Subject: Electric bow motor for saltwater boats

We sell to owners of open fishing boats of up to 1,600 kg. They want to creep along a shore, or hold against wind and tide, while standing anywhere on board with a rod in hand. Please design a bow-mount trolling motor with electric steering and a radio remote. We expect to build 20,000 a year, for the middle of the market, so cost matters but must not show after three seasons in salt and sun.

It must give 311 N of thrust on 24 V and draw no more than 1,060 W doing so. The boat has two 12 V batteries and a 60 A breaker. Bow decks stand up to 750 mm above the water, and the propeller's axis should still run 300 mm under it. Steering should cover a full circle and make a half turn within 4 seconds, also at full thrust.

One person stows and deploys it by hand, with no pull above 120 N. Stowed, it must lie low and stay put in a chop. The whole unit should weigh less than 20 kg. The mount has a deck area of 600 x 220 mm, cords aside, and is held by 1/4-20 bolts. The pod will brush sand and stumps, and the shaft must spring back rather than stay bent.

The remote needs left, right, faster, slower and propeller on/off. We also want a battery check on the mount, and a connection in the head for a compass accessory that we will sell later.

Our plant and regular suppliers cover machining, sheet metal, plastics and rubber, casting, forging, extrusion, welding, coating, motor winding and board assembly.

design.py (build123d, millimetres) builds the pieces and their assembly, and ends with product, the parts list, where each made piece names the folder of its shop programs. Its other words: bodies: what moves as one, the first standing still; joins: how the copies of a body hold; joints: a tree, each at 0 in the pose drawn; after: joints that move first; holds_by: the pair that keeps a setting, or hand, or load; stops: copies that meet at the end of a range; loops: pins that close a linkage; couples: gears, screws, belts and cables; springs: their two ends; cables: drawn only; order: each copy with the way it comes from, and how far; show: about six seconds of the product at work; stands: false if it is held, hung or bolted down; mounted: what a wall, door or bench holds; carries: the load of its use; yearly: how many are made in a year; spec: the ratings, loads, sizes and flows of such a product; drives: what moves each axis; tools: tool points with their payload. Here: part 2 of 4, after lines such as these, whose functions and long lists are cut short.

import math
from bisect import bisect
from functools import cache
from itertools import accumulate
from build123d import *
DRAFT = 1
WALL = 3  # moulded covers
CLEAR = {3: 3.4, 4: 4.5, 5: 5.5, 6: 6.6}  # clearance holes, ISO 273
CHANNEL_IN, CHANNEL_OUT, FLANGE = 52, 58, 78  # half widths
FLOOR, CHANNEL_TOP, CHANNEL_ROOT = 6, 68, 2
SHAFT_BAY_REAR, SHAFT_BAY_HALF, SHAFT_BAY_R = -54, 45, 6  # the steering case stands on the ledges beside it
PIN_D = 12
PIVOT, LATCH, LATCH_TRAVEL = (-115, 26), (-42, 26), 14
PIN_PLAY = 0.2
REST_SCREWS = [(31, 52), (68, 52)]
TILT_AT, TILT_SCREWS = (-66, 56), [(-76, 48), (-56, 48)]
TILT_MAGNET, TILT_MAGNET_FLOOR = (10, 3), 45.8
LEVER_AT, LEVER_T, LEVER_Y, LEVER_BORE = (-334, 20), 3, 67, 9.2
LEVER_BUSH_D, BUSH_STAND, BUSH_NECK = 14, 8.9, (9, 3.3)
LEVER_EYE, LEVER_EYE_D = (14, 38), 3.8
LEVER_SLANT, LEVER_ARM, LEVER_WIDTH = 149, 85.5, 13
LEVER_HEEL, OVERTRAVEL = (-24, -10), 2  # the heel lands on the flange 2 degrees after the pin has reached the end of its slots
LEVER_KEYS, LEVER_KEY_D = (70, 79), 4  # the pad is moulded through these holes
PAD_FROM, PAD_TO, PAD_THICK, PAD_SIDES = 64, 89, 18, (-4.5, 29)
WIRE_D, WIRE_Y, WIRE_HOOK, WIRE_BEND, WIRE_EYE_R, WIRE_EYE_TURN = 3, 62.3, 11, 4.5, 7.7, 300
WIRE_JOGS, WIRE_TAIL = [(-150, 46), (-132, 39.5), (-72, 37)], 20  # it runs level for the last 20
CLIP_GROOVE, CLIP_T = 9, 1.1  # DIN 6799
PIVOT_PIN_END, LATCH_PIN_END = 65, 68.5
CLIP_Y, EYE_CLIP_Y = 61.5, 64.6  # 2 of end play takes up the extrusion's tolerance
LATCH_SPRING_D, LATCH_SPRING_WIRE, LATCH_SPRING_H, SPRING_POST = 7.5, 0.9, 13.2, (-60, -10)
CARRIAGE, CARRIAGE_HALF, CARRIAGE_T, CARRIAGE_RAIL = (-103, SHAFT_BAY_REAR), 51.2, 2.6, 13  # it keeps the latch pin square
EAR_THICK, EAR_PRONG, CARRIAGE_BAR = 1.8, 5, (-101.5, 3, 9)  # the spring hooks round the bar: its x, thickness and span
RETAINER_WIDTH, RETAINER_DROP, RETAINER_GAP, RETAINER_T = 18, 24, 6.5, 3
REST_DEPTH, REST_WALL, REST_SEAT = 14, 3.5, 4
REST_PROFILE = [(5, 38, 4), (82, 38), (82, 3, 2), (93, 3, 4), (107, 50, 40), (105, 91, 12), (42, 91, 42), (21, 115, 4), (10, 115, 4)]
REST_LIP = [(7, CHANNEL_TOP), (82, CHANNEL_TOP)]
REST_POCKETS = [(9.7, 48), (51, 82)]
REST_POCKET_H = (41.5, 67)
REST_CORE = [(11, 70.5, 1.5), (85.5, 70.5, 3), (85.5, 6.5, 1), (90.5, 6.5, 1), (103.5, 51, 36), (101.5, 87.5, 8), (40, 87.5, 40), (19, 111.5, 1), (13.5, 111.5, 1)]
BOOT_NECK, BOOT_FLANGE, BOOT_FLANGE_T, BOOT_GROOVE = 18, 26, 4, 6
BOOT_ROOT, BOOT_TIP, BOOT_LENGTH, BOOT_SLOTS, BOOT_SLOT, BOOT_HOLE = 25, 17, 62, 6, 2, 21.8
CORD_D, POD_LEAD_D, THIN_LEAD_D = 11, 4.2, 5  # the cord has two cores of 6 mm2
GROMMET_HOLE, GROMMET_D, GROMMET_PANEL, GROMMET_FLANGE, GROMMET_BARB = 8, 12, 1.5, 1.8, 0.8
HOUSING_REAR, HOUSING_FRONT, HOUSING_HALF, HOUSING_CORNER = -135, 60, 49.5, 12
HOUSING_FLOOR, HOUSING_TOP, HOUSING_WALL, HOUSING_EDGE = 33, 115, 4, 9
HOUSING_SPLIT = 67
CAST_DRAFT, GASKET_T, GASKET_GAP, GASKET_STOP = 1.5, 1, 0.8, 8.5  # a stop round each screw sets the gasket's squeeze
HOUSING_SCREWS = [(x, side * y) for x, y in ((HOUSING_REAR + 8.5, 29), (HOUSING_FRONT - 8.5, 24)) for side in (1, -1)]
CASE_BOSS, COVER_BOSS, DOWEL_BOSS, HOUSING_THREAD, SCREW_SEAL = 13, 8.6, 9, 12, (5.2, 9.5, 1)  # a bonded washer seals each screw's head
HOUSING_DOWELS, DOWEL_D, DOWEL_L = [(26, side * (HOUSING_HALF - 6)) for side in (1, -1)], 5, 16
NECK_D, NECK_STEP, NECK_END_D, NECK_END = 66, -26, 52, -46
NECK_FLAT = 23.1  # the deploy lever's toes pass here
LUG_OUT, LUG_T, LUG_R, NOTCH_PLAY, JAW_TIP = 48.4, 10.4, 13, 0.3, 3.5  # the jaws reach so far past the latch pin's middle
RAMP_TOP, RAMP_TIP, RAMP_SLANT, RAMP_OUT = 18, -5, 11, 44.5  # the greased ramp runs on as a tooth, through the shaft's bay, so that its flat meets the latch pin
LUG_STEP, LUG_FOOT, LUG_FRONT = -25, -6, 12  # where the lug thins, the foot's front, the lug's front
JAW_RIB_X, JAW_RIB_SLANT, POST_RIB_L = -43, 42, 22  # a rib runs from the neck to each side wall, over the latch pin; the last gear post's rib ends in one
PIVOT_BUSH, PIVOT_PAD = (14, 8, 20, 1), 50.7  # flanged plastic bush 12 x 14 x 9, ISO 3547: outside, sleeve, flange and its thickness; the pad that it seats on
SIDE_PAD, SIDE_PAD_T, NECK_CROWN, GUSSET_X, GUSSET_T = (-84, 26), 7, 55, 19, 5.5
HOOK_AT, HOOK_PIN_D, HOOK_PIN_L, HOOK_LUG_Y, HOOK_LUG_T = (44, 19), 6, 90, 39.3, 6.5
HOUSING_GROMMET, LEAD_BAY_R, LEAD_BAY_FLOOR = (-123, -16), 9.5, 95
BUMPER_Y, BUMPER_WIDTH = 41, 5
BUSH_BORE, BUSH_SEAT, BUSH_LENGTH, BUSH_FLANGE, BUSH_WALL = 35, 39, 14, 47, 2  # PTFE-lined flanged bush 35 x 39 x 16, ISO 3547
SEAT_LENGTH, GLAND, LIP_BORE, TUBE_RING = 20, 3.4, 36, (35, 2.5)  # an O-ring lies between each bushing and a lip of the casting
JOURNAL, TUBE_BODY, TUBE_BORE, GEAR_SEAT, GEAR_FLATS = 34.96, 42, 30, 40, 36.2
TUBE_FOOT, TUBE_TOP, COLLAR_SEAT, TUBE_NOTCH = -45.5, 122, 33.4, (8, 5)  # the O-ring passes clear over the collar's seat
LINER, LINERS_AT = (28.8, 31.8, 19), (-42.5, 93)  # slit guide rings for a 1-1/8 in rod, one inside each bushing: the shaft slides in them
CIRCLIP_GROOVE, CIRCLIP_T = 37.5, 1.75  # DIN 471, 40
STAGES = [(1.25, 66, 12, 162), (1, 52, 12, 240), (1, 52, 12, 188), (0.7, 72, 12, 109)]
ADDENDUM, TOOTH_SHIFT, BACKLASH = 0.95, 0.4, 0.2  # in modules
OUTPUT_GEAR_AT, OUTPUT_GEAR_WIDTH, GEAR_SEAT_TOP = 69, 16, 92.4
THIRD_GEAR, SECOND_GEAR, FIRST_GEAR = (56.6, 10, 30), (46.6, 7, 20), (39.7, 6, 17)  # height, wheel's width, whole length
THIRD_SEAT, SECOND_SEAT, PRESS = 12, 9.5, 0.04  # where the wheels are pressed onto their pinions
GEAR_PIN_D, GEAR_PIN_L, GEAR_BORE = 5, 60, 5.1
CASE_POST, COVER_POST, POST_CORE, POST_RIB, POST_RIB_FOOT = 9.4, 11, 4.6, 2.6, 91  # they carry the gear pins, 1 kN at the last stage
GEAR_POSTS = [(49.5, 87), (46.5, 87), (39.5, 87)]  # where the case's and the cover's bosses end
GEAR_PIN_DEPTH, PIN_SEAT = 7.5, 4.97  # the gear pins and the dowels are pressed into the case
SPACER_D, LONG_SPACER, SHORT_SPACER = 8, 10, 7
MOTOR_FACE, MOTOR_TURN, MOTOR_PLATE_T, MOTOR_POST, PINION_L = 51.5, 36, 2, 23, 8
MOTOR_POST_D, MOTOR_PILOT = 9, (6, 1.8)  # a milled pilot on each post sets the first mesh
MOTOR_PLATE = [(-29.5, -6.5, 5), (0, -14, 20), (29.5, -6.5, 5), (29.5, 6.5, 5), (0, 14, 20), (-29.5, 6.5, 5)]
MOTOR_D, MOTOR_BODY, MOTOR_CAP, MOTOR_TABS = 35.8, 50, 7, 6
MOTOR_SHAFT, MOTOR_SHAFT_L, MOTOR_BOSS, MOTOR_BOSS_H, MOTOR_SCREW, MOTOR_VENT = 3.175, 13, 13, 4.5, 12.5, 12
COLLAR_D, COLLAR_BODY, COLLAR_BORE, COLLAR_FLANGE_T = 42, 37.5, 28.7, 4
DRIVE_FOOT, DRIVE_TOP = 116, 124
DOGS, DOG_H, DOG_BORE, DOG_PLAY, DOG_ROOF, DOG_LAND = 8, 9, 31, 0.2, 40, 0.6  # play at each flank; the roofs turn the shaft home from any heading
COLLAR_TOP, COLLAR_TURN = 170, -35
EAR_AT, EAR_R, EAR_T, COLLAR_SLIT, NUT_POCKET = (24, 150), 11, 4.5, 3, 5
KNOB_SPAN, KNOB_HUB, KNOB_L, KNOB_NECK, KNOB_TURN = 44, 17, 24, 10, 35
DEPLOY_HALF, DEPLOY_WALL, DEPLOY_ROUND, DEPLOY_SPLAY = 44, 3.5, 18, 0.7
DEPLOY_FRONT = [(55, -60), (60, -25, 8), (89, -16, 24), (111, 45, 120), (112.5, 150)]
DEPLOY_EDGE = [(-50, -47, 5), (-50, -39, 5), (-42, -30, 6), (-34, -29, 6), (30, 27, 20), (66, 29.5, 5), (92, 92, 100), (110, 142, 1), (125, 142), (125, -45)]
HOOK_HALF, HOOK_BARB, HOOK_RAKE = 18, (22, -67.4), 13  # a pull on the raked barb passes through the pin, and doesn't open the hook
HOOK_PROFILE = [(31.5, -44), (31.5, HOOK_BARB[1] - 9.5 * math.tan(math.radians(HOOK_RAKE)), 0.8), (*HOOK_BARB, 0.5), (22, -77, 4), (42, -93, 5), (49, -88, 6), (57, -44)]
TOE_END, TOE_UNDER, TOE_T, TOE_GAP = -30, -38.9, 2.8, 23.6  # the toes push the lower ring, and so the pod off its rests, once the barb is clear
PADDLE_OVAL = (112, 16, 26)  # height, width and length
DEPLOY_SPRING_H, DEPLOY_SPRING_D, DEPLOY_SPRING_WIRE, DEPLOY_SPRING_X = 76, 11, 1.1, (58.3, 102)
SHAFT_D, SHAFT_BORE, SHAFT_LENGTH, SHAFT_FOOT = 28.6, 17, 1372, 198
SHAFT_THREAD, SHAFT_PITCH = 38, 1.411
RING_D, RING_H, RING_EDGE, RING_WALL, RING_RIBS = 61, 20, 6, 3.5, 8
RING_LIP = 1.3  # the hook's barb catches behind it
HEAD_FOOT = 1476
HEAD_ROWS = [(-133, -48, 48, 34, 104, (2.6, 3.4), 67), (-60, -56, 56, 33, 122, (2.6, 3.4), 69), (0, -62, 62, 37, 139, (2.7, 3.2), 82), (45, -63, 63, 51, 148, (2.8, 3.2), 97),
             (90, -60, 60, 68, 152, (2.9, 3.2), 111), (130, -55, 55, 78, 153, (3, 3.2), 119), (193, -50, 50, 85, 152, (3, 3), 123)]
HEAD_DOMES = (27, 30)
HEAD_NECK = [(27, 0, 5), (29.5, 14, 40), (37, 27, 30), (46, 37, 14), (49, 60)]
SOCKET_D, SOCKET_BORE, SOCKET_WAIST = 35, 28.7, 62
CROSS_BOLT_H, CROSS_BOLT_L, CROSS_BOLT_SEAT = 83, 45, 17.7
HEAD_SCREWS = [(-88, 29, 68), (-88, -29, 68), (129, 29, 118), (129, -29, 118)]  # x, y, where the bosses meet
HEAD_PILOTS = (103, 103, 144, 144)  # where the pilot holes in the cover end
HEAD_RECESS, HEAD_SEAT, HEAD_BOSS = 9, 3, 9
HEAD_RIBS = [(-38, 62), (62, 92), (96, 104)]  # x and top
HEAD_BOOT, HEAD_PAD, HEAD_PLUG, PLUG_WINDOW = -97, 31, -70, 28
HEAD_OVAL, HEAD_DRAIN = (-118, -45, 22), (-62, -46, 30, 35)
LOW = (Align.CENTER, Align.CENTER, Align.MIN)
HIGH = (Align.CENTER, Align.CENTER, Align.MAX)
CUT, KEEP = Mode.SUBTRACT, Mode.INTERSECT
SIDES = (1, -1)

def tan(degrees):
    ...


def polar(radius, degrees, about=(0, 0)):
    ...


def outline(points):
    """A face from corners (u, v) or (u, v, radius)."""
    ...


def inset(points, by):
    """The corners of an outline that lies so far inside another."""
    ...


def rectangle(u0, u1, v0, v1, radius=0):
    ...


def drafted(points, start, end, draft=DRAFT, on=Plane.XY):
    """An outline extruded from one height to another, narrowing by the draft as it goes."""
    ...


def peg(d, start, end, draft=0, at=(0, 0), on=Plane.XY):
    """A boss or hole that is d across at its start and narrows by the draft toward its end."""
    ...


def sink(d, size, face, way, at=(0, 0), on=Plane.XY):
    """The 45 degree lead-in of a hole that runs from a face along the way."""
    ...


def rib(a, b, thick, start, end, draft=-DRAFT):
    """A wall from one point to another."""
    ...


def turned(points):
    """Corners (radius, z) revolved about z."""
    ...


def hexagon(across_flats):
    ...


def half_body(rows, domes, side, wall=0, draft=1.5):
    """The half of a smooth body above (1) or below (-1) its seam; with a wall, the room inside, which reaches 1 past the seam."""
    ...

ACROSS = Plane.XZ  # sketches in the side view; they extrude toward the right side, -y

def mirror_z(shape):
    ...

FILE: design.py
def pod_rest():
    """z points outward from the channel's wall; the lip lies on the wall's top."""
    lip = [*REST_LIP, *REST_PROFILE[2:]]
    with BuildPart() as rest:
        add(drafted(REST_PROFILE, 0, REST_DEPTH))
        fillet(rest.faces().sort_by(Axis.Z)[-1].edges(), 1.5)
        add(drafted(inset(lip, 0.05), 0, CHANNEL_IN - CHANNEL_OUT, 0.5))
        add(drafted(REST_CORE, CHANNEL_IN - CHANNEL_OUT, REST_DEPTH - REST_WALL), mode=CUT)
        add([drafted(rectangle(x0, x1, *REST_POCKET_H, 2), REST_DEPTH, REST_SEAT) for x0, x1 in REST_POCKETS], mode=CUT)
        add([peg(CLEAR[6], 0, REST_SEAT, DRAFT, at) for at in REST_SCREWS], mode=CUT)
    return rest.part


def make_right_pod_rest():
    return pod_rest()


def make_left_pod_rest():
    with BuildPart() as rest:
        add(mirror_z(pod_rest()))
    return rest.part


def lever_swing():
    """The lever's angle when the wire has drawn the latch pin to the end of its slots."""
    reach, wire = math.hypot(*LEVER_EYE), math.dist(wire_corners()[0], LATCH)
    pin = (LATCH[0] - LATCH_TRAVEL - LEVER_AT[0], LATCH[1] - LEVER_AT[1])
    span = math.hypot(*pin)
    return math.degrees(math.atan2(*pin[::-1]) + math.acos((reach**2 + span**2 - wire**2) / (2 * reach * span)) - math.atan2(*LEVER_EYE[::-1]))


def lever_outline():
    """The bell crank about its pivot: a short arm for the wire, a long one for the pad, and a heel that takes a foot's force off the wire."""
    half, eye = LEVER_WIDTH / 2, math.degrees(math.atan2(*LEVER_EYE[::-1]))
    beside = lambda angle, along, off: polar(off, angle + 90, polar(along, angle))
    reach, crotch = math.hypot(*LEVER_EYE) + half, (LEVER_SLANT - eye) / 2
    heel = [(*beside(-lever_swing() - OVERTRAVEL, x, FLOOR - LEVER_AT[1]), 4) for x in LEVER_HEEL]
    return [(*beside(eye, -9, -11), 10), (*beside(eye, reach, -half), 5), (*beside(eye, reach, half), 5), (*polar((half + 3) / math.sin(math.radians(crotch)), eye + crotch), 6),
            (*beside(LEVER_SLANT, PAD_FROM - 16, -half), 20), (*beside(LEVER_SLANT, LEVER_ARM, -half), 2), (*beside(LEVER_SLANT, LEVER_ARM, half), 2), (*beside(LEVER_SLANT, PAD_FROM - 16, half), 20), *heel]


def lever_holes():
    return [((0, 0), LEVER_BORE), (LEVER_EYE, LEVER_EYE_D), *((polar(along, LEVER_SLANT), LEVER_KEY_D) for along in LEVER_KEYS)]


def make_release_lever():
    with BuildPart() as lever:
        with BuildSketch():
            add(outline(lever_outline()))
            for at, d in lever_holes():
                with Locations(at):
                    Circle(d / 2, mode=CUT)
        extrude(amount=LEVER_T)
    return lever.part


PAD_ON_LEVER = Location(Plane((*polar(PAD_FROM, LEVER_SLANT), 0), x_dir=(*polar(1, LEVER_SLANT + 90), 0), z_dir=(*polar(1, LEVER_SLANT), 0)))


def make_lever_pad():
    """z runs along the lever's arm, over which it is moulded."""
    plan, length = rectangle(-PAD_THICK / 2, PAD_THICK / 2, *PAD_SIDES, 4), PAD_TO - PAD_FROM
    with BuildPart() as pad:
        add(drafted(plan, 0, length, 3))
        fillet(pad.faces().sort_by(Axis.Z)[-1].edges(), 2.5)
        add(PAD_ON_LEVER.inverse() * make_release_lever(), mode=CUT)
        add([drafted(rectangle(-6.5, 6.5, y0, y1, 1.5), 0, length - 3, 3) for y0, y1 in ((5.5, 15), (17, 26))], mode=CUT)
    return pad.part


def make_lever_bush():
    r, (neck, length) = CLEAR[6] / 2, BUSH_NECK
    with BuildPart() as bush:
        add(turned([(r, 0), (LEVER_BUSH_D / 2, 0), (LEVER_BUSH_D / 2, BUSH_STAND), (neck / 2, BUSH_STAND), (neck / 2, BUSH_STAND + length), (r, BUSH_STAND + length)]))
    return bush.part


def wire_corners():
    """The latch wire's corners in the side view, from the lever's eye to the top of the latch pin."""
    top = LATCH[1] + WIRE_EYE_R
    return [(LEVER_AT[0] + LEVER_EYE[0], LEVER_AT[1] + LEVER_EYE[1]), *WIRE_JOGS, (LATCH[0] - WIRE_TAIL, top), (LATCH[0], top)]


def make_latch_wire():
    corners = wire_corners()
    with BuildPart() as wire:  # hard-drawn
        with BuildLine() as path:
            FilletPolyline((*corners[0], WIRE_HOOK), *((*p, 0) for p in corners), radius=WIRE_BEND)
            CenterArc(LATCH, WIRE_EYE_R, 90, -WIRE_EYE_TURN)
        with BuildSketch(Plane((*corners[0], WIRE_HOOK))):
            Circle(WIRE_D / 2)
        sweep(path=path.wire())
    return wire.part


def make_wire_retainer():
    with BuildPart() as retainer:
        add(drafted(rectangle(-RETAINER_WIDTH / 2, RETAINER_WIDTH / 2, -RETAINER_DROP, 6, 2), RETAINER_GAP + RETAINER_T, RETAINER_GAP))
        add(drafted(rectangle(-RETAINER_WIDTH / 2 + 0.5, RETAINER_WIDTH / 2 - 0.5, -5, 5.5, 2), RETAINER_GAP, 0))
        add([peg(CLEAR[4], RETAINER_GAP + RETAINER_T, 0, -0.6), *(drafted(rectangle(side * 3.9, side * 6.8, -3.3, 3.8, 0.8), 0, RETAINER_GAP) for side in SIDES)], mode=CUT)
    return retainer.part


def pin_grooves(right):
    """Grooves (from, width, diameter) for the E-clips; the pin's +z end is on the right."""
    return [(z - 0.05, CLIP_T + 0.1, CLIP_GROOVE) for z in (-CLIP_Y - CLIP_T, right)]


def cross_pin(end, grooves):
    with BuildPart() as pin:
        Cylinder(PIN_D / 2, 2 * end)
        chamfer(pin.edges().filter_by(GeomType.CIRCLE), 0.8)
        add([turned(rectangle(d / 2, PIN_D, z, z + width)) for z, width, d in grooves], mode=CUT)
    return pin.part


def make_pivot_pin():
    return cross_pin(PIVOT_PIN_END, pin_grooves(CLIP_Y))


def make_latch_pin():
    return cross_pin(LATCH_PIN_END, pin_grooves(EYE_CLIP_Y))


CARRIAGE_TOP = FLOOR + CARRIAGE_T


def carriage_holes():
    return [peg(PIN_D + PIN_PLAY, side * (CARRIAGE_HALF - EAR_THICK - 1), side * FLANGE, 0, LATCH, ACROSS) for side in SIDES]


def carriage_window():
    """It lets the spring's hook pass under the bar."""
    (x, thick, span), y = CARRIAGE_BAR, SPRING_POST[1]
    return drafted(rectangle(CARRIAGE[0] - 1, x + thick, y - span / 2, y + span / 2), FLOOR, LATCH_SPRING_H - thick / 2)


def make_latch_carriage():
    """It slides on the channel's floor between the walls; the latch pin passes through its ears."""
    half, r, (x, thick, span), y = CARRIAGE_HALF, PIN_D / 2 + EAR_PRONG, CARRIAGE_BAR, SPRING_POST[1]
    side_view = [(CARRIAGE[0], CARRIAGE_TOP), (LATCH[0] + r, CARRIAGE_TOP), (LATCH[0] + r - 0.5, LATCH[1] + r - 2, r - 2), (LATCH[0] - r, LATCH[1] + r - 2, r - 2), (LATCH[0] - 3 * r, CARRIAGE_RAIL, 10), (CARRIAGE[0] + 0.2, CARRIAGE_RAIL, 1)]
    with BuildPart() as carriage:
        add(drafted([(CARRIAGE_T - half, FLOOR), (half - CARRIAGE_T, FLOOR), (half, CARRIAGE_TOP), (-half, CARRIAGE_TOP)], *CARRIAGE, 0, Plane.YZ))
        add([drafted(side_view, -FLANGE, FLANGE, 0, ACROSS) & drafted(rectangle(-150, 0, side * (half - EAR_THICK), side * half), CARRIAGE_TOP, 40, 0.5) for side in SIDES])
        add(drafted(rectangle(x - thick / 2, x + thick / 2, y - span / 2 - 3, y + span / 2 + 3), CARRIAGE_TOP, LATCH_SPRING_H + thick / 2))
        add([*carriage_holes(), carriage_window(), drafted(rectangle(SPRING_POST[0] - 6, 0, y - 6, y + 6, 4), CARRIAGE_TOP, FLOOR, -DRAFT)], mode=CUT)
    return carriage.part


def coil_spring(outer, wire, length):
    with BuildPart() as spring:
        with BuildSketch():
            Circle(outer / 2)
            Circle(outer / 2 - wire, mode=CUT)
        extrude(amount=length)
    return spring.part


LATCH_SPRING_X = (CARRIAGE_BAR[0] + CARRIAGE_BAR[1] / 2, SPRING_POST[0] - 2)
LATCH_SPRING_L = LATCH_SPRING_X[1] - LATCH_SPRING_X[0]


def make_latch_spring():
    return coil_spring(LATCH_SPRING_D, LATCH_SPRING_WIRE, LATCH_SPRING_L)


def make_cord_boot():
    """Its groove runs from z = 0 down; the ribbed tail points to +z."""
    half, step = BOOT_FLANGE / 2, (BOOT_LENGTH - 10) / BOOT_SLOTS
    with BuildPart() as boot:
        add([drafted(rectangle(-half, half, -half, half, 3), z, z + BOOT_FLANGE_T, 0) for z in (0, -BOOT_GROOVE - BOOT_FLANGE_T)])
        add(drafted(rectangle(-BOOT_NECK / 2, BOOT_NECK / 2, -BOOT_NECK / 2, BOOT_NECK / 2, 4.5), -BOOT_GROOVE, 0, 0))
        with Locations((0, 0, BOOT_FLANGE_T)):
            Cone(BOOT_ROOT / 2, BOOT_TIP / 2, BOOT_LENGTH, align=LOW)
        for k in range(BOOT_SLOTS):
            z = BOOT_FLANGE_T + 9 + k * step
            with BuildPart(mode=CUT):
                add(turned(rectangle(CORD_D / 2 + 1.5, BOOT_ROOT, z, z + BOOT_SLOT)))
                with Locations((0, 0, z)):
                    Box(*((3, 2 * BOOT_FLANGE) if k % 2 else (2 * BOOT_FLANGE, 3)), 3 * BOOT_SLOT, mode=CUT)
        Cylinder(CORD_D / 2, 4 * BOOT_LENGTH, mode=CUT)  # it is moulded onto the cord's jacket, and takes the cord's pull
    return boot.part


def make_grommet():
    r, hole, flange, foot = THIN_LEAD_D / 2, GROMMET_HOLE / 2, GROMMET_D / 2, -GROMMET_PANEL - 2 * GROMMET_FLANGE
    with BuildPart() as grommet:
        add(turned([(r, GROMMET_FLANGE, 0.4), (flange, GROMMET_FLANGE, 0.8), (flange, 0, 0.8), (hole, 0), (hole, -GROMMET_PANEL), (hole + GROMMET_BARB, -GROMMET_PANEL), (hole, foot), (r, foot)]))
    return grommet.part


HOUSING_PLAN = rectangle(HOUSING_REAR, HOUSING_FRONT, -HOUSING_HALF, HOUSING_HALF, HOUSING_CORNER)
COVER_FOOT = HOUSING_SPLIT + GASKET_GAP
GEAR_AXES = list(accumulate(STAGES, lambda at, stage: polar(stage[0] * (stage[1] + stage[2]) / 2, stage[3], at), initial=(0, 0)))
GEAR_TURNS = list(accumulate(STAGES, lambda turn, s: (s[3] + 180 + 180 / s[2] + (s[3] - turn) * s[1] / s[2]) % 360, initial=0))
MOTOR_AT = GEAR_AXES[-1]
MOTOR_PLATE_SCREWS = [polar(side * MOTOR_POST, MOTOR_TURN, MOTOR_AT) for side in SIDES]
GEAR_PIN_FEET = [low - GEAR_PIN_DEPTH for low, _ in GEAR_POSTS]


def housing_half(start, end, edge, wall=0):
    """The case's or the cover's outer body, or the room inside, from its joint face on."""
    way = math.copysign(1, end - start)
    with BuildPart() as half:
        with BuildSketch(Plane.XY.offset(start)):
            add(outline(inset(HOUSING_PLAN, wall)))
        extrude(amount=abs(end - start) - wall, dir=(0, 0, way), taper=CAST_DRAFT)
        fillet(half.faces().sort_by(Axis.Z)[-1 if way > 0 else 0].edges(), max(edge - wall, 1.5))
    return half.part


def wall_bosses(width, start, end):
    """For the screws, in the end walls, and for the dowels, in the sides; each runs into the wall behind it."""
    into_wall = lambda v, size: (v - math.copysign(size / 2, v), v + math.copysign(1.5 * size, v))
    plans = [rectangle(*into_wall(x, width), y - width / 2, y + width / 2, width / 2 - 0.5) for x, y in HOUSING_SCREWS]
    plans += [rectangle(x - DOWEL_BOSS / 2, x + DOWEL_BOSS / 2, *into_wall(y, DOWEL_BOSS), DOWEL_BOSS / 3) for x, y in HOUSING_DOWELS]
    return [drafted(plan, start, end, -0.6) for plan in plans]


def gear_post(d, tip, root, radius, at):
    """Its root is filleted."""
    r, buried = d / 2 + abs(tip - root) * tan(CAST_DRAFT), root + math.copysign(1, root - tip)
    return Pos(*at) * turned([(0, tip), (d / 2, tip), (r, root, radius), (r + radius, root), (r + radius, buried), (0, buried)])


def beside_last_mesh(reach):
    """A point on the line along which the last mesh pushes its gear pin."""
    return polar(reach, STAGES[0][3] - 90, GEAR_AXES[1])


def case_neck(wall=0):
    """It runs on above the floor as a crown, which the ribs tie to the walls."""
    r, end = NECK_D / 2 - wall, NECK_END_D / 2
    if wall:
        return turned([(0, NECK_CROWN + 1), (r + 0.6, NECK_CROWN + 1), (r - 0.6, NECK_STEP, 2), (0, NECK_STEP)])
    return turned([(0, HOUSING_FLOOR + 1), (r + 0.6, HOUSING_FLOOR + 1), (r - 0.6, NECK_STEP - HOUSING_WALL, 4), (end + 0.2, NECK_STEP - HOUSING_WALL, 1.5), (end - 0.1, NECK_END, 1), (0, NECK_END)])


def lug(points, outer, thick, span=(-150, 80)):
    """A pair of lugs under the case, thinning downward by the draft."""
    plans = [rectangle(*span, side * (outer - thick), side * outer) for side in SIDES]
    return [drafted(points, -FLANGE, FLANGE, 0, ACROSS) & drafted(plan, HOUSING_SPLIT, RAMP_TIP - 1, 0.55) for plan in plans]


def on_ramp(h):
    return LATCH[0] - JAW_TIP + (RAMP_TOP - h) * tan(RAMP_SLANT), h


def side_lug():
    """From the pivot's eye, over the latch pin's way, to the jaw, the ramp that pushes the pin back, and the foot."""
    (x, h), roof, tip = PIVOT, LATCH[1] + PIN_D / 2 + NOTCH_PLAY, LATCH[0] - JAW_TIP
    return [(x - LUG_R - 1, HOUSING_SPLIT), (x - LUG_R, h - LUG_R, LUG_R - 0.5), (x + LUG_R, h - LUG_R, 2 * LUG_R), (LATCH[0] - LATCH_TRAVEL - PIN_D, roof, 10), (tip - 0.3, roof), (*on_ramp(RAMP_TOP), 1.5),
            (*on_ramp(FLOOR), 2), (LUG_FOOT, FLOOR, 3), (LUG_FRONT, HOUSING_FLOOR), (LUG_FRONT + 1, HOUSING_SPLIT)]


def ramp_tooth():
    tip = on_ramp(RAMP_TIP)[0]
    return [on_ramp(FLOOR + 4), (tip, RAMP_TIP, 2), (tip + 6, RAMP_TIP, 2), (LUG_STEP - 2, FLOOR + 4)]


def case_gussets():
    """Below the floor, from the neck to the lugs."""
    web = [(NECK_D / 4, HOUSING_FLOOR + 1), (SHAFT_BAY_HALF - 1.5, HOUSING_FLOOR + 1), (SHAFT_BAY_HALF - 2, FLOOR + 0.5), (NECK_D / 4, NECK_STEP)]
    sheet = drafted(rectangle(-GUSSET_X - GUSSET_T / 2, GUSSET_T / 2 - GUSSET_X, -FLANGE, FLANGE), HOUSING_FLOOR + 1, NECK_STEP, 0.55)
    return [drafted([(side * y, h) for y, h in web], -FLANGE, 0, 0, Plane.YZ) & sheet for side in SIDES]


def jaw_rib(side):
    """Its plan: it leaves the neck along a radius and meets the side wall square."""
    slope, wide = tan(JAW_RIB_SLANT), GUSSET_T / 2 / math.cos(math.radians(JAW_RIB_SLANT))
    flank = lambda x, way: [(0, side * way * wide), (x, side * (way * wide - slope * x)), (x, side * FLANGE)]
    return [*flank(JAW_RIB_X - GUSSET_T / 2, -1), *reversed(flank(JAW_RIB_X + GUSSET_T / 2, 1))]


def case_ribs():
    """Above the floor: the neck's crown, its ribs, and the thick parts of the side walls."""
    floor, half, t = HOUSING_FLOOR + HOUSING_WALL - 1, HOUSING_HALF - 2, HOUSING_WALL / 2
    ribs = [rectangle(x - t, x + t, -half, half) for x in (-GUSSET_X, HOUSING_DOWELS[0][0])] + [jaw_rib(side) for side in SIDES]
    pads = [rectangle(*SIDE_PAD, side * (HOUSING_HALF - SIDE_PAD_T), side * (HOUSING_HALF + SIDE_PAD_T), 4) for side in SIDES]
    return [peg(NECK_D + 0.6, NECK_CROWN, floor, -DRAFT), *(drafted(plan, NECK_CROWN - 0.5, floor, -DRAFT) for plan in ribs), *(drafted(plan, HOUSING_SPLIT, floor, -0.6) for plan in pads),
            rib(GEAR_AXES[1], beside_last_mesh(POST_RIB_L), POST_RIB, GEAR_POSTS[0][0] - 2, floor)]


def eye_lug(at, radius):
    x, h = at
    return [(x - radius - 0.8, HOUSING_SPLIT), (x - radius, h - radius, radius - 0.5), (x + radius, h - radius, radius - 0.5), (x + radius + 0.8, HOUSING_SPLIT)]


def latch_notch(side, reach=LUG_OUT + 2):
    """The latch pin's notch opens to the rear."""
    half = PIN_D / 2 + NOTCH_PLAY
    notch = [(LATCH[0] - 12, LATCH[1] - half), (LATCH[0] + half, LATCH[1] - half, half - 0.1), (LATCH[0] + half, LATCH[1] + half, half - 0.1), (LATCH[0] - 12, LATCH[1] + half)]
    return drafted(notch, -side * (LUG_OUT - LUG_T - 0.5), -side * reach, -0.6, ACROSS)


def bushing_seat(mouth, way):
    """Its chamfer clears the bend of the bushing's flange."""
    return peg(BUSH_SEAT, mouth, mouth + way * (BUSH_LENGTH + GLAND)).fuse(sink(BUSH_SEAT, BUSH_WALL, mouth, way))


def pin_holes(d, lead, places):
    """Places are (point, mouth, bottom)."""
    return [cut for at, mouth, bottom in places for cut in (peg(d, mouth, bottom, 0, at), sink(d, lead, mouth, math.copysign(1, bottom - mouth), at))]


CASE_PINS = [*((at, low, foot - 0.7) for at, (low, _), foot in zip(GEAR_AXES[1:], GEAR_POSTS, GEAR_PIN_FEET)), *((at, HOUSING_SPLIT, HOUSING_SPLIT - DOWEL_L / 2 - 1) for at in HOUSING_DOWELS)]
COVER_PINS = [*((at, high, foot + GEAR_PIN_L + 1) for at, (_, high), foot in zip(GEAR_AXES[1:], GEAR_POSTS, GEAR_PIN_FEET)), *((at, COVER_FOOT, COVER_FOOT + DOWEL_L / 2 + 1) for at in HOUSING_DOWELS)]
CASE_LEAD, COVER_LEAD, LUG_FACE = 0.4, 0.9, PIVOT_PAD - 0.3
MOTOR_SEAT = MOTOR_FACE - MOTOR_PLATE_T


def case_holes():
    holes = [bushing_seat(NECK_STEP, -1), peg(PIVOT_BUSH[0], -FLANGE, FLANGE, 0, PIVOT, ACROSS), peg(HOOK_PIN_D, -FLANGE, FLANGE, 0, HOOK_AT, ACROSS)]
    holes += [sink(PIVOT_BUSH[0], 0.6, side * LUG_FACE, -side, PIVOT, ACROSS) for side in SIDES]
    holes += [*pin_holes(PIN_SEAT, CASE_LEAD, CASE_PINS), *(peg(4, MOTOR_FACE, HOUSING_FLOOR + 5, 0, at) for at in MOTOR_PLATE_SCREWS)]
    holes += [peg(TILT_MAGNET[0] + 0.2, -HOUSING_HALF - 1, -TILT_MAGNET_FLOOR, 0, TILT_AT, ACROSS)]
    return holes + [peg(CLEAR[5], HOUSING_FLOOR, COVER_FOOT, 0, at) for at in HOUSING_SCREWS]


@cache
def case_blank():
    inner_floor, step = HOUSING_FLOOR + HOUSING_WALL, NECK_STEP - HOUSING_WALL
    with BuildPart() as inside:
        add([*wall_bosses(CASE_BOSS, HOUSING_SPLIT, inner_floor - 1), *case_ribs()])
        add(housing_half(HOUSING_SPLIT, HOUSING_FLOOR, 2.5, HOUSING_WALL / 2), mode=KEEP)
    with BuildPart() as case:
        add(housing_half(HOUSING_SPLIT, HOUSING_FLOOR, 2.5))
        add([case_neck(), *lug(side_lug(), LUG_OUT, LUG_T, (PIVOT[0] + LUG_R + 4, LUG_STEP)), *lug(side_lug(), LUG_OUT, SIDE_PAD_T),
             *lug(eye_lug(HOOK_AT, 8), HOOK_LUG_Y, HOOK_LUG_T), *case_gussets()])
        add([*lug(ramp_tooth(), RAMP_OUT, RAMP_OUT - LUG_OUT + LUG_T), *lug(eye_lug(PIVOT, PIVOT_BUSH[2] / 2 + 1), PIVOT_PAD, HOUSING_WALL)])
        add(housing_half(HOUSING_SPLIT, HOUSING_FLOOR, 2.5, HOUSING_WALL), mode=CUT)
        add(inside.part.solids())
        add([gear_post(CASE_POST, low, inner_floor, 2, at) for at, (low, _) in zip(GEAR_AXES[1:], GEAR_POSTS)])
        add(peg(CASE_POST, HOUSING_FLOOR - 5, HOUSING_FLOOR + 1, -3, GEAR_AXES[3]))
        add([peg(MOTOR_POST_D, MOTOR_SEAT, inner_floor - 1, -CAST_DRAFT, at) for at in MOTOR_PLATE_SCREWS])
        add([case_neck(HOUSING_WALL), peg(LIP_BORE, NECK_END, NECK_STEP, -DRAFT), *(latch_notch(side) for side in SIDES)], mode=CUT)
        add([drafted(rectangle(-NECK_D / 3, NECK_D / 3, side * NECK_FLAT, side * NECK_D), step, NECK_END - 1, -0.55) for side in SIDES], mode=CUT)
    return case.part


def make_steering_case():
    with BuildPart() as case:
        add(case_blank())
        add([peg(GASKET_STOP, HOUSING_SPLIT, COVER_FOOT, 0, at) for at in HOUSING_SCREWS])
        add([peg(MOTOR_PILOT[0], MOTOR_SEAT, MOTOR_SEAT + MOTOR_PILOT[1], 0, at) for at in MOTOR_PLATE_SCREWS])
        add(case_holes(), mode=CUT)
    return case.part


def spring_pocket(depth=4):
    return peg(DEPLOY_SPRING_D + 0.6, DEPLOY_SPRING_X[0], DEPLOY_SPRING_X[0] + depth, -5, (0, DEPLOY_SPRING_H), Plane.YZ)


def lead_bay(wall=0):
    """The steering lead goes in at the floor of this hollow in the cover's rear edge."""
    (x, y), r = HOUSING_GROMMET, LEAD_BAY_R + wall
    return drafted(rectangle(HOUSING_REAR - 2 * r, x + r, y - r, y + r, r - 0.5), LEAD_BAY_FLOOR - wall, HOUSING_TOP + 1, -CAST_DRAFT)


def post_ribs():
    """They tie the posts of the gear pins to one another, to the side walls and to the bushing's boss."""
    _, last, middle, first, _ = GEAR_AXES
    runs = [(last, beside_last_mesh(40)), (last, middle), (middle, polar(45, STAGES[1][3], middle)), (middle, first)]
    return [*(rib(a, b, POST_RIB, POST_RIB_FOOT, HOUSING_TOP) for a, b in runs), rib(last, polar(BUSH_FLANGE / 2, STAGES[0][3]), POST_RIB, HOUSING_TOP - SEAT_LENGTH + 1, HOUSING_TOP)]


@cache
def steering_cover_blank():
    roof = HOUSING_TOP - HOUSING_WALL
    with BuildPart() as inside:
        add([*wall_bosses(COVER_BOSS, COVER_FOOT, HOUSING_TOP), *post_ribs(), lead_bay(HOUSING_WALL)])
        add(housing_half(COVER_FOOT, HOUSING_TOP, HOUSING_EDGE, HOUSING_WALL / 2), mode=KEEP)
    with BuildPart() as cover:
        add(housing_half(COVER_FOOT, HOUSING_TOP, HOUSING_EDGE))
        add([rib((HOUSING_REAR, side * BUMPER_Y), (HOUSING_REAR + HOUSING_CORNER, side * BUMPER_Y), BUMPER_WIDTH, COVER_FOOT, HOUSING_TOP - 3, 0.6) for side in SIDES])  # they land on the channel's floor
        add(housing_half(COVER_FOOT, HOUSING_TOP, HOUSING_EDGE, HOUSING_WALL), mode=CUT)
        add(inside.part.solids())
        add(peg(BUSH_FLANGE + 2, HOUSING_TOP - SEAT_LENGTH, roof + 1, -2))
        add([gear_post(COVER_POST, high, roof, 3, at) for at, (_, high) in zip(GEAR_AXES[1:], GEAR_POSTS)])
        add([peg(POST_CORE, high - 1, roof, 0.8, at) for at, (_, high) in zip(GEAR_AXES[1:], GEAR_POSTS)], mode=CUT)
        add([peg(LIP_BORE, HOUSING_TOP, HOUSING_TOP - SEAT_LENGTH, -DRAFT), spring_pocket(), lead_bay()], mode=CUT)
        add([peg(GROMMET_HOLE, LEAD_BAY_FLOOR, LEAD_BAY_FLOOR - HOUSING_WALL, 0, HOUSING_GROMMET), peg(GROMMET_D - 1, LEAD_BAY_FLOOR - GROMMET_PANEL, LEAD_BAY_FLOOR - HOUSING_WALL, -3, HOUSING_GROMMET)], mode=CUT)
    return cover.part


def make_steering_cover():
    with BuildPart() as cover:
        add(steering_cover_blank())
        add([bushing_seat(HOUSING_TOP - SEAT_LENGTH, 1), *pin_holes(GEAR_PIN_D + 0.05, COVER_LEAD, COVER_PINS)], mode=CUT)
        add([peg(5, COVER_FOOT, COVER_FOOT + HOUSING_THREAD + 3, 0, at) for at in HOUSING_SCREWS], mode=CUT)
    return cover.part


def gasket_window():
    """The gasket's inner edge, which steps round each screw and dowel."""
    x0, x1, y, half = HOUSING_REAR + HOUSING_WALL, HOUSING_FRONT - HOUSING_WALL, HOUSING_HALF - HOUSING_WALL, CASE_BOSS / 2
    ear = lambda along, edge, deep: [(along - half, edge, 1), (along - half, edge + deep, 5.9), (along + half, edge + deep, 5.9), (along + half, edge, 1)]
    ends = lambda x, way: [(u, v, r) for at in sorted(HOUSING_SCREWS) if at[0] * way < 0 for v, u, r in ear(at[1], x, at[0] - x + way * half)]
    return [(x0, -y, 8.5), *ear(HOUSING_DOWELS[1][0], -y, 7), (x1, -y, 8.5), *ends(x1, -1), (x1, y, 8.5), *ear(HOUSING_DOWELS[0][0], y, -7)[::-1], (x0, y, 8.5), *ends(x0, 1)[::-1]]


GASKET_HOLES = [*((at, GASKET_STOP + 0.5) for at in HOUSING_SCREWS), *((at, CLEAR[5]) for at in HOUSING_DOWELS)]


def make_case_gasket():
    with BuildPart() as gasket:
        with BuildSketch():
            add(outline(HOUSING_PLAN))
            add(outline(gasket_window()), mode=CUT)
            for at, d in GASKET_HOLES:
                with Locations(at):
                    Circle(d / 2, mode=CUT)
        extrude(amount=GASKET_T)
    return gasket.part


def flanged_bush(bore, outside, length, flange, thick):
    """Its flange seats on z = 0 and the sleeve points down."""
    r, seat = bore / 2, outside / 2
    with BuildPart() as bush:
        add(turned([(r, thick, 0.9 * (seat - r)), (flange / 2, thick), (flange / 2, 0), (seat, 0), (seat, 1 - length), (seat - 0.4, -length), (r, -length)]))
    return bush.part


def make_tube_liner():
    bore, outside, length = LINER
    with BuildPart() as liner:
        add(turned([(bore / 2, 1.5), (bore / 2 + 0.5, 0), (outside / 2, 0), (outside / 2, length), (bore / 2 + 0.5, length), (bore / 2, length - 1.5)]))
        add(drafted(rectangle(0, outside, -1, 1), 0, length, 0), mode=CUT)
    return liner.part


TUBE_SHOULDER, CIRCLIP_AT = NECK_STEP + BUSH_WALL + 0.1, OUTPUT_GEAR_AT + OUTPUT_GEAR_WIDTH + 0.15


TUBE_FOOT_STEPS = [(JOURNAL / 2 - 0.6, TUBE_FOOT), (JOURNAL / 2, TUBE_FOOT + 2), (JOURNAL / 2, TUBE_SHOULDER)]
TUBE_TOP_STEPS = [(GEAR_SEAT / 2, OUTPUT_GEAR_AT), (GEAR_SEAT / 2, GEAR_SEAT_TOP), (JOURNAL / 2, GEAR_SEAT_TOP), (JOURNAL / 2, DRIVE_FOOT - 3), (COLLAR_SEAT / 2, DRIVE_FOOT), (COLLAR_SEAT / 2, TUBE_TOP - 0.5),
                  (COLLAR_SEAT / 2 - 0.5, TUBE_TOP)]
LINER_GROOVES, TUBE_MOUTH = [(h - 0.15, h + LINER[2] + 0.15) for h in LINERS_AT], 0.5

def make_output_tube():
    """The drive collar's seat is knurled, and four notches in it take the torque."""
    r, (notch, deep) = TUBE_BORE / 2, TUBE_NOTCH
    with BuildPart() as tube:
        add(turned([(r, TUBE_FOOT + TUBE_MOUTH), (r + TUBE_MOUTH, TUBE_FOOT), *TUBE_FOOT_STEPS, (TUBE_BODY / 2, TUBE_SHOULDER), (TUBE_BODY / 2, OUTPUT_GEAR_AT), *TUBE_TOP_STEPS,
                    (r + TUBE_MOUTH, TUBE_TOP), (r, TUBE_TOP - TUBE_MOUTH)]))
        add(turned(rectangle(CIRCLIP_GROOVE / 2, TUBE_BODY, CIRCLIP_AT - 0.05, CIRCLIP_AT + CIRCLIP_T + 0.05)), mode=CUT)
        add([peg(LINER[1], *groove) for groove in LINER_GROOVES], mode=CUT)
        add([drafted(rectangle(-TUBE_BODY, TUBE_BODY, side * GEAR_FLATS / 2, side * TUBE_BODY), OUTPUT_GEAR_AT, TUBE_TOP, 0) for side in SIDES], mode=CUT)
        add([rib(polar(TUBE_BODY, turn), polar(-TUBE_BODY, turn), notch, TUBE_TOP - deep, TUBE_TOP, 0) for turn in (0, 90)], mode=CUT)
    return tube.part


def gear_face(module, teeth, shift):
    """Involute teeth at 20 degrees, the first on +x."""
    pitch = module * teeth / 2
    base, tip, root = pitch * math.cos(math.radians(20)), pitch + module * (ADDENDUM + shift), pitch - module * (1.25 - shift)
    involute = lambda r: math.tan(a := math.acos(min(base / r, 1))) - a
    thick = module * (math.pi / 2 + 2 * shift * tan(20) - BACKLASH / 2)
    half = lambda r: math.degrees(thick / (2 * pitch) + involute(pitch) - involute(r))
    start = max(base, root + module / 4)
    radii = [start + (tip - start) * k / 4 for k in range(5)]
    edges = []
    for k in range(teeth):
        at, gap = 360 * k / teeth, 360 / teeth
        rising, falling = ([polar(r, at + way * half(r)) for r in radii] for way in (-1, 1))
        edges += [Edge.make_spline([Vector(p) for p in rising]), Edge.make_three_point_arc(rising[-1], polar(tip, at), falling[-1]), Edge.make_spline([Vector(p) for p in falling[::-1]])]
        edges.append(Edge.make_three_point_arc(falling[0], polar(root, at + gap / 2), polar(start, at + gap - half(start))))
    return Face(Wire(edges))


def wheel_face(stage):
    return gear_face(STAGES[stage][0], STAGES[stage][1], -TOOTH_SHIFT)


def pinion_face(stage):
    return gear_face(STAGES[stage][0], STAGES[stage][2], TOOTH_SHIFT)


def double_d(d, flats):
    with BuildSketch() as bore:
        Circle(d / 2)
        Rectangle(2 * d, flats, mode=KEEP)
    return bore.sketch.face()


def output_gear_bore():
    return double_d(GEAR_SEAT + 0.06, GEAR_FLATS + 0.1)


def make_output_gear():
    with BuildPart() as gear:
        extrude(wheel_face(0), OUTPUT_GEAR_WIDTH)
        extrude(output_gear_bore(), OUTPUT_GEAR_WIDTH, dir=(0, 0, 1), mode=CUT)
    return gear.part


def gear_wheel(stage, width, seat):
    with BuildPart() as wheel:
        extrude(wheel_face(stage), width)
        Cylinder((seat - PRESS) / 2, width, align=LOW, mode=CUT)
    return wheel.part


def gear_pinion(stage, width, length, seat):
    """The wheel of the next faster stage sits on its lower end."""
    with BuildPart() as pinion:
        add(turned([(0, 0), (seat / 2 - 0.5, 0), (seat / 2, 0.5), (seat / 2, width), (0, width)]))
        extrude(Pos(0, 0, width) * pinion_face(stage), length - width)
        Cylinder(GEAR_BORE / 2, length, align=LOW, mode=CUT)
    return pinion.part


def make_third_wheel():
    return gear_wheel(1, THIRD_GEAR[1], THIRD_SEAT)


def make_third_pinion():
    return gear_pinion(0, *THIRD_GEAR[1:], THIRD_SEAT)


def make_second_wheel():
    return gear_wheel(2, SECOND_GEAR[1], SECOND_SEAT)


def make_second_pinion():
    return gear_pinion(1, *SECOND_GEAR[1:], SECOND_SEAT)


def make_first_gear():
    _, width, length = FIRST_GEAR
    with BuildPart() as gear:
        extrude(wheel_face(3), width)
        extrude(pinion_face(2), width + PINION_L)
        add(peg(SPACER_D, width + PINION_L, length, 3))
        add(turned([(5, 0), (21.5, 0), (21.2, width - 2.5, 1), (5.3, width - 2.5, 1)]), mode=CUT)
        add(peg(GEAR_BORE + 0.05, 0, length), mode=CUT)
    return gear.part


def make_motor_pinion():
    with BuildPart() as pinion:
        extrude(pinion_face(3), PINION_L)
        Cylinder(MOTOR_SHAFT / 2 - 0.0125, PINION_L, align=LOW, mode=CUT)
    return pinion.part


def motor_plate_holes():
    return [((0, 0), MOTOR_BOSS + 0.05), *(((side * x, 0), d) for x, d in ((MOTOR_SCREW, CLEAR[3]), (MOTOR_POST, MOTOR_PILOT[0] + 0.06)) for side in SIDES)]


def make_motor_plate():
    with BuildPart() as plate:
        with BuildSketch():
            add(outline(MOTOR_PLATE))
            for at, d in motor_plate_holes():
                with Locations(at):
                    Circle(d / 2, mode=CUT)
        extrude(amount=MOTOR_PLATE_T)
    return plate.part


def make_steering_motor():
    with BuildPart() as motor:
        Cylinder(MOTOR_D / 2, MOTOR_BODY - MOTOR_CAP, align=HIGH)
        fillet(motor.faces().sort_by(Axis.Z)[-1].edges(), 0.9)
        add([peg(MOTOR_D - 1, MOTOR_CAP - MOTOR_BODY, -MOTOR_BODY), peg(MOTOR_BOSS, 0, MOTOR_BOSS_H), peg(MOTOR_BOSS, -MOTOR_BODY, -MOTOR_BODY - MOTOR_TABS / 2)])
        Cylinder(MOTOR_SHAFT / 2 + 0.02, 2 * MOTOR_BOSS_H + 2, mode=CUT)
        with Locations(*((side * MOTOR_D * 0.33, 0, -MOTOR_BODY) for side in SIDES)):
            Box(0.4, MOTOR_D * 0.1, MOTOR_TABS, align=HIGH)  # terminals
        with Locations(*((side * MOTOR_SCREW, 0, 0) for side in SIDES)):
            Cylinder(1.5, 8, mode=CUT)
        with Locations(*((0, side * MOTOR_D / 2, -MOTOR_VENT) for side in SIDES)):
            Box(MOTOR_D * 0.35, 4, MOTOR_VENT, mode=CUT)
    return motor.part


def make_steering_motor_shaft():
    with BuildPart() as shaft:
        add(peg(MOTOR_SHAFT, -MOTOR_BOSS_H - 0.9, MOTOR_SHAFT_L))
        chamfer(shaft.edges().group_by(Axis.Z)[-1], 0.2)
    return shaft.part


def dogs(start, end, turn):
    """A ring of dogs with radial flanks and pointed roofs. The draft of the flanks is part of their play."""
    half, reach, fall = 90 / DOGS, COLLAR_D * 0.6, math.copysign(tan(DOG_ROOF), start - end)
    wedge = inset([(0, 0), polar(reach, -half), polar(reach, half)], (DOG_PLAY - DOG_H * tan(DRAFT)) / 2)
    roof = [(DOG_LAND / 2, end), (reach, end + fall * (reach - DOG_LAND / 2)), (-reach, end + fall * (reach - DOG_LAND / 2)), (-DOG_LAND / 2, end)]
    with BuildPart() as dog:
        add(drafted(wedge, start, end))
        add(drafted(roof, 0, reach, 0, Plane.YZ), mode=KEEP)
        add(peg(COLLAR_D, start, end, DRAFT), mode=KEEP)
        add(peg(DOG_BORE, start, end, -DRAFT), mode=CUT)
    return [Rot(0, 0, turn + 360 * k / DOGS) * dog.part.solid() for k in range(DOGS)]


def make_drive_collar():
    seat, key = TUBE_TOP - DRIVE_FOOT, TUBE_NOTCH[0] - 0.2
    with BuildPart() as collar:
        add(peg(COLLAR_D, DRIVE_TOP - DRIVE_FOOT, 0, DRAFT))
        add(dogs(DRIVE_TOP - DRIVE_FOOT, DRIVE_TOP - DRIVE_FOOT + DOG_H, COLLAR_TURN))
        add([peg(COLLAR_SEAT - 2 * PRESS, 0, seat), sink(COLLAR_SEAT - 2 * PRESS, 0.5, 0, 1)], mode=CUT)
        add([rib(polar(COLLAR_SEAT / 2 + 1, turn), polar(-COLLAR_SEAT / 2 - 1, turn), key, seat, seat - TUBE_NOTCH[1] + 0.3, 0.5) for turn in (0, 90)])
        Cylinder(TUBE_BORE / 2 + 0.2, DRIVE_TOP - DRIVE_FOOT, align=LOW, mode=CUT)
    return collar.part


COLLAR_L, EAR = COLLAR_TOP - DRIVE_TOP, (EAR_AT[0], EAR_AT[1] - DRIVE_TOP)
EAR_FACE = COLLAR_SLIT / 2 + EAR_T


def collar_bore():
    """Narrowest at the clamp screw."""
    r = COLLAR_BORE / 2
    return turned([(0, -1), (r + (EAR[1] + 1) * tan(0.5), -1), (r, EAR[1]), (r + (COLLAR_L + 1 - EAR[1]) * tan(0.5), COLLAR_L + 1), (0, COLLAR_L + 1)])


def collar_slit():
    half = COLLAR_SLIT / 2
    return drafted([(-half - 0.25, -1), (half + 0.25, -1), (half, EAR[1]), (half + 0.2, COLLAR_L + 1), (-half - 0.2, COLLAR_L + 1), (-half, EAR[1])], 0, 40, 0, Plane.YZ)


def make_depth_collar():
    """The slit and its ears point to +x; the nut's pocket is on -y."""
    r, body = COLLAR_D / 2, COLLAR_BODY / 2
    ear = [(10, DOG_H + 2), (EAR[0] + EAR_R, EAR[1] - EAR_R + 3, EAR_R - 4), (EAR[0] + EAR_R, EAR[1] + EAR_R - 1, EAR_R - 4), (10, COLLAR_L - 1)]
    with BuildPart() as collar:
        add(turned([(0, DOG_H), (r, DOG_H), (r, DOG_H + COLLAR_FLANGE_T - 0.5, 0.8), (body, DOG_H + COLLAR_FLANGE_T), (body, COLLAR_L - COLLAR_FLANGE_T), (r, COLLAR_L - COLLAR_FLANGE_T + 0.5, 0.8), (r, COLLAR_L, 1), (0, COLLAR_L)]))
        add(dogs(DOG_H, 0, 180 / DOGS))
        add([drafted([(0, EAR[1] - 1.3), (EAR[0] - 5, EAR[1] - 1.3), (EAR[0] - 5, EAR[1] + 1.3), (0, EAR[1] + 1.3)], 0, side * (EAR_FACE + NUT_POCKET - 0.3), 1, ACROSS) for side in SIDES])
        add([drafted(ear, 0, side * EAR_FACE, 2, ACROSS) for side in SIDES])
        add([peg(d, 0, side * (EAR_FACE + NUT_POCKET), 2, EAR, ACROSS) for side, d in zip(SIDES, (16, 13.5))])
        add(drafted([(x + EAR[0], y + EAR[1]) for x, y in ((y, x) for x, y in hexagon(10.2))], EAR_FACE, EAR_FACE + NUT_POCKET + 4, -0.5, ACROSS), mode=CUT)
        add([collar_bore(), collar_slit(), *(peg(CLEAR[6], 0, side * 20, -0.5, EAR, ACROSS) for side in SIDES)], mode=CUT)
    return collar.part


def make_collar_knob():
    """It bears on z = 0; the bolt's head is pressed into the hexagon."""
    with BuildPart() as knob:
        add([peg(KNOB_HUB, KNOB_L - 2, KNOB_NECK - 3, DRAFT), peg(13, KNOB_NECK - 3, 0, DRAFT)])
        add(drafted(rectangle(-KNOB_SPAN / 2, KNOB_SPAN / 2, -2.6, 2.6, 2.5), KNOB_L - 2, KNOB_NECK, 3))
        add([peg(6.1, KNOB_NECK, 0, -0.6), drafted(hexagon(9.96), KNOB_NECK, KNOB_NECK + 4, 0), peg(11.8, KNOB_NECK + 4, KNOB_L, -DRAFT)], mode=CUT)
    return knob.part


@cache
def deploy_body(wall=0):
    """The deploy lever's wrap, or the room inside it, before its edge is trimmed. Each cheek splays by the draft."""
    with BuildPart() as cheek:
        add(drafted(inset([(-70, -60), *DEPLOY_FRONT, (-70, 150)], wall), -5, DEPLOY_HALF - wall, 0, ACROSS))
        fillet([e for e in cheek.faces().sort_by(Axis.Y)[0].edges() if e.bounding_box().min.X > 40], DEPLOY_ROUND - wall)
    with BuildPart() as wrap:
        add(cheek.part.rotate(Axis((DEPLOY_EDGE[0][0], 0, 0), (0, 0, 1)), DEPLOY_SPLAY))
        split(bisect_by=Plane.XZ, keep=Keep.TOP)
        mirror(about=Plane.XZ)
    return wrap.part


def deploy_pin_holes():
    return [peg(HOOK_PIN_D + 0.4, side * (HOOK_LUG_Y - 1), side * (DEPLOY_HALF + 2), 0, HOOK_AT, ACROSS) for side in SIDES]


def hook_pockets():
    lean = lambda y0, y1: drafted(rectangle(y0, y1, -100, TOE_UNDER - 0.5), 15, 60, 0.6, Plane.YZ)
    behind = drafted([(10, -100), (43.5, -100), (45.3, -88), (54.4, TOE_UNDER), (10, TOE_UNDER)], -FLANGE, FLANGE, 0, ACROSS)
    return [s for side in SIDES for s in behind.intersect(lean(side * 1.3, side * (HOOK_HALF - 3))).solids()]


def make_deploy_lever():
    spring_at = (0, DEPLOY_SPRING_H)
    with BuildPart() as hook:
        add(drafted(HOOK_PROFILE, -FLANGE, FLANGE, 0, ACROSS))
        add(drafted(rectangle(-HOOK_HALF, HOOK_HALF, -120, 0), 15, 70, DRAFT, Plane.YZ), mode=KEEP)
    with BuildPart() as shelf:  # its fork's root bears on the steering case's neck, and its prongs are the toes
        add(drafted(rectangle(-FLANGE, FLANGE, TOE_UNDER, TOE_UNDER + TOE_T), TOE_END, 70, -0.55, Plane.YZ))
        root, splay = NECK_END_D / 2 + 0.1, 90 * tan(0.55)
        add(drafted([(root - 90, -TOE_GAP - splay), (root, -TOE_GAP, 18), (root, TOE_GAP, 18), (root - 90, TOE_GAP + splay)], -60, 0, 0), mode=CUT)
        add(drafted(rectangle(0.2 - HOOK_HALF, HOOK_HALF - 0.2, -55, TOE_UNDER), HOOK_PROFILE[0][0], 70, -DRAFT, Plane.YZ))
        add(deploy_body(DEPLOY_WALL / 2), mode=KEEP)
    with BuildPart() as lever:
        add(deploy_body())
        add(deploy_body(DEPLOY_WALL), mode=CUT)
        add(shelf.part)
        add(drafted(DEPLOY_EDGE, -FLANGE, FLANGE, 0, ACROSS), mode=KEEP)
        add(hook.part)
        add(hook_pockets(), mode=CUT)
        h, width, length = PADDLE_OVAL
        with BuildSketch(Plane.YZ.offset(DEPLOY_FRONT[3][0] - DEPLOY_WALL)):
            with Locations((0, h)):
                Ellipse(width / 2, length / 2)
        extrude(amount=2.2)
        add([peg(DEPLOY_SPRING_D + 1, DEPLOY_SPRING_X[1], 109, -DRAFT, spring_at, Plane.YZ), peg(DEPLOY_SPRING_D - 3, DEPLOY_SPRING_X[1], DEPLOY_SPRING_X[1] - 6, 3, spring_at, Plane.YZ)])
        add([*deploy_pin_holes(), peg(4.5, DEPLOY_SPRING_X[1] - 6, 107, DRAFT, spring_at, Plane.YZ)], mode=CUT)
    return lever.part


def make_deploy_spring():
    return coil_spring(DEPLOY_SPRING_D, DEPLOY_SPRING_WIRE, DEPLOY_SPRING_X[1] - DEPLOY_SPRING_X[0])


SHAFT_TOP = SHAFT_FOOT + SHAFT_LENGTH
SOCKET_TOP = SHAFT_TOP - HEAD_FOOT
RING_AT = SHAFT_FOOT + SHAFT_THREAD


def make_shaft():
    with BuildPart() as shaft:
        with BuildSketch():
            Circle(SHAFT_D / 2)
            Circle(SHAFT_BORE / 2, mode=CUT)
        extrude(amount=SHAFT_LENGTH)
        add(peg(CLEAR[5], -SHAFT_D, SHAFT_D, 0, (0, HEAD_FOOT + CROSS_BOLT_H - SHAFT_FOOT), Plane.YZ), mode=CUT)
    return shaft.part


def make_lower_ring():
    r, bore = RING_D / 2, SHAFT_D / 2 + 0.05
    with BuildPart() as pockets:
        add(turned([(bore + RING_WALL - 0.3, 0), (r - RING_WALL, 0), (r - RING_WALL - 0.3, RING_H - RING_WALL, 2.5), (bore + RING_WALL, RING_H - RING_WALL, 1)]))
        add([Rot(0, 0, 360 * k / RING_RIBS) * drafted(rectangle(-RING_D, RING_D, -1, 1), 0, RING_H, -DRAFT) for k in range(RING_RIBS // 2)], mode=CUT)
    with BuildPart() as ring:
        add(turned([(bore + 0.22, 0), (r - RING_WALL, 0), (r - 0.6, -RING_LIP), (r, -RING_LIP), (r - 0.35, RING_H, RING_EDGE), (bore, RING_H)]))
        add(pockets.part.solids(), mode=CUT)
    return ring.part


@cache
def head_body(side, wall=0):
    return half_body(HEAD_ROWS, HEAD_DOMES, side, wall)


def head_neck(wall=0):
    return turned([(0, wall), *inset([(0, 0), *HEAD_NECK, (0, HEAD_NECK[-1][1])], wall)[1:-1], (0, HEAD_NECK[-1][1] - wall)])


def socket_bore():
    """Narrowest below the cross bolt."""
    r = SOCKET_BORE / 2
    return turned([(0, -1), (r + (SOCKET_WAIST + 1) * tan(0.5), -1), (r, SOCKET_WAIST), (r + (SOCKET_TOP + 1 - SOCKET_WAIST) * tan(0.5), SOCKET_TOP + 1), (0, SOCKET_TOP + 1)])


def cord_window():
    """The boot goes up through the wide end and snaps back into the narrow one."""
    neck, wide = BOOT_NECK / 2, PLUG_WINDOW / 2
    half = [(HEAD_BOOT - neck, neck, 4.5), (HEAD_BOOT + neck - 3.2, neck), (HEAD_BOOT + neck - 1.9, neck - 0.8), (HEAD_PLUG - wide, neck), (HEAD_PLUG - wide, wide), (HEAD_PLUG + wide, wide, 3)]
    return half + [(p[0], -p[1], *p[2:]) for p in reversed(half)]


def head_recesses():
    return [peg(HEAD_RECESS, z - HEAD_SEAT, 20, -0.7, (x, y)) for x, y, z in HEAD_SCREWS]


@cache
def head_base_blank():
    (x0, x1, half), (d0, d1, near, far) = HEAD_OVAL, HEAD_DRAIN
    pad = rectangle(x0, x1, -half, half, half - 1)
    with BuildPart() as inside:
        add([peg(HEAD_RECESS + 3.6, z, 20, -0.7, (x, y)) for x, y, z in HEAD_SCREWS])
        add([drafted(rectangle(x - 0.6, x + 0.6, -70, 70), top, 20, -0.5) for x, top in HEAD_RIBS])
        add([drafted(rectangle(-0.6, 0.6, side * 17, side * 70), 70, 0, -0.5) for side in SIDES])
        add([drafted(rectangle(17, HEAD_RIBS[1][0], -0.6, 0.6), 72, 0, -0.5), drafted(rectangle(HEAD_RIBS[0][0], -17, -0.6, 0.6), 60, 0, -0.5)])
        add(head_body(-1, WALL / 2).fuse(head_neck(WALL / 2)), mode=KEEP)
    with BuildPart() as base:
        add([head_body(-1), head_neck()])
        add([head_body(-1, WALL), head_neck(WALL)], mode=CUT)
        add([*inside.part.solids(), peg(SOCKET_D, SOCKET_TOP, 1, -0.5), drafted(pad, HEAD_PAD + BOOT_GROOVE, HEAD_PAD)])
        add(drafted(inset(pad, WALL), HEAD_PAD + BOOT_GROOVE, HEAD_PAD + 2 * BOOT_GROOVE, -DRAFT), mode=CUT)
        add([socket_bore(), drafted(cord_window(), HEAD_PAD + BOOT_GROOVE, HEAD_PAD - 1, -0.5), *head_recesses()], mode=CUT)
        add([peg(CLEAR[4], z + 1, z - HEAD_SEAT - 1, 0, (x, y)) for x, y, z in HEAD_SCREWS], mode=CUT)
        add([drafted(rectangle(d0, d1, side * near, side * far, 1), HEAD_PAD, HEAD_PAD + 14, 0) for side in SIDES], mode=CUT)
    return base.part


def make_head_base():
    with BuildPart() as base:
        add(head_base_blank())
        add(peg(CLEAR[5], -SOCKET_D / 2 - 2, SOCKET_D / 2 + 2, 0, (0, CROSS_BOLT_H), Plane.YZ), mode=CUT)
    return base.part


def make_head_cover():
    with BuildPart() as inside:
        add([peg(HEAD_BOSS - 1, z, 170, -0.7, (x, y)) for x, y, z in HEAD_SCREWS])
        add([drafted(rectangle(x - 0.6, x + 0.6, -70, 70), low, 170, -0.5) for x, low in ((45, 128), (96, 134))])
        add(head_body(1, WALL / 2), mode=KEEP)
    with BuildPart() as cover:
        add(head_body(1))
        add(head_body(1, WALL), mode=CUT)
        add(inside.part.solids())
        add([peg(3.4, z, top, 0.55, (x, y)) for (x, y, z), top in zip(HEAD_SCREWS, HEAD_PILOTS)], mode=CUT)
    return cover.part
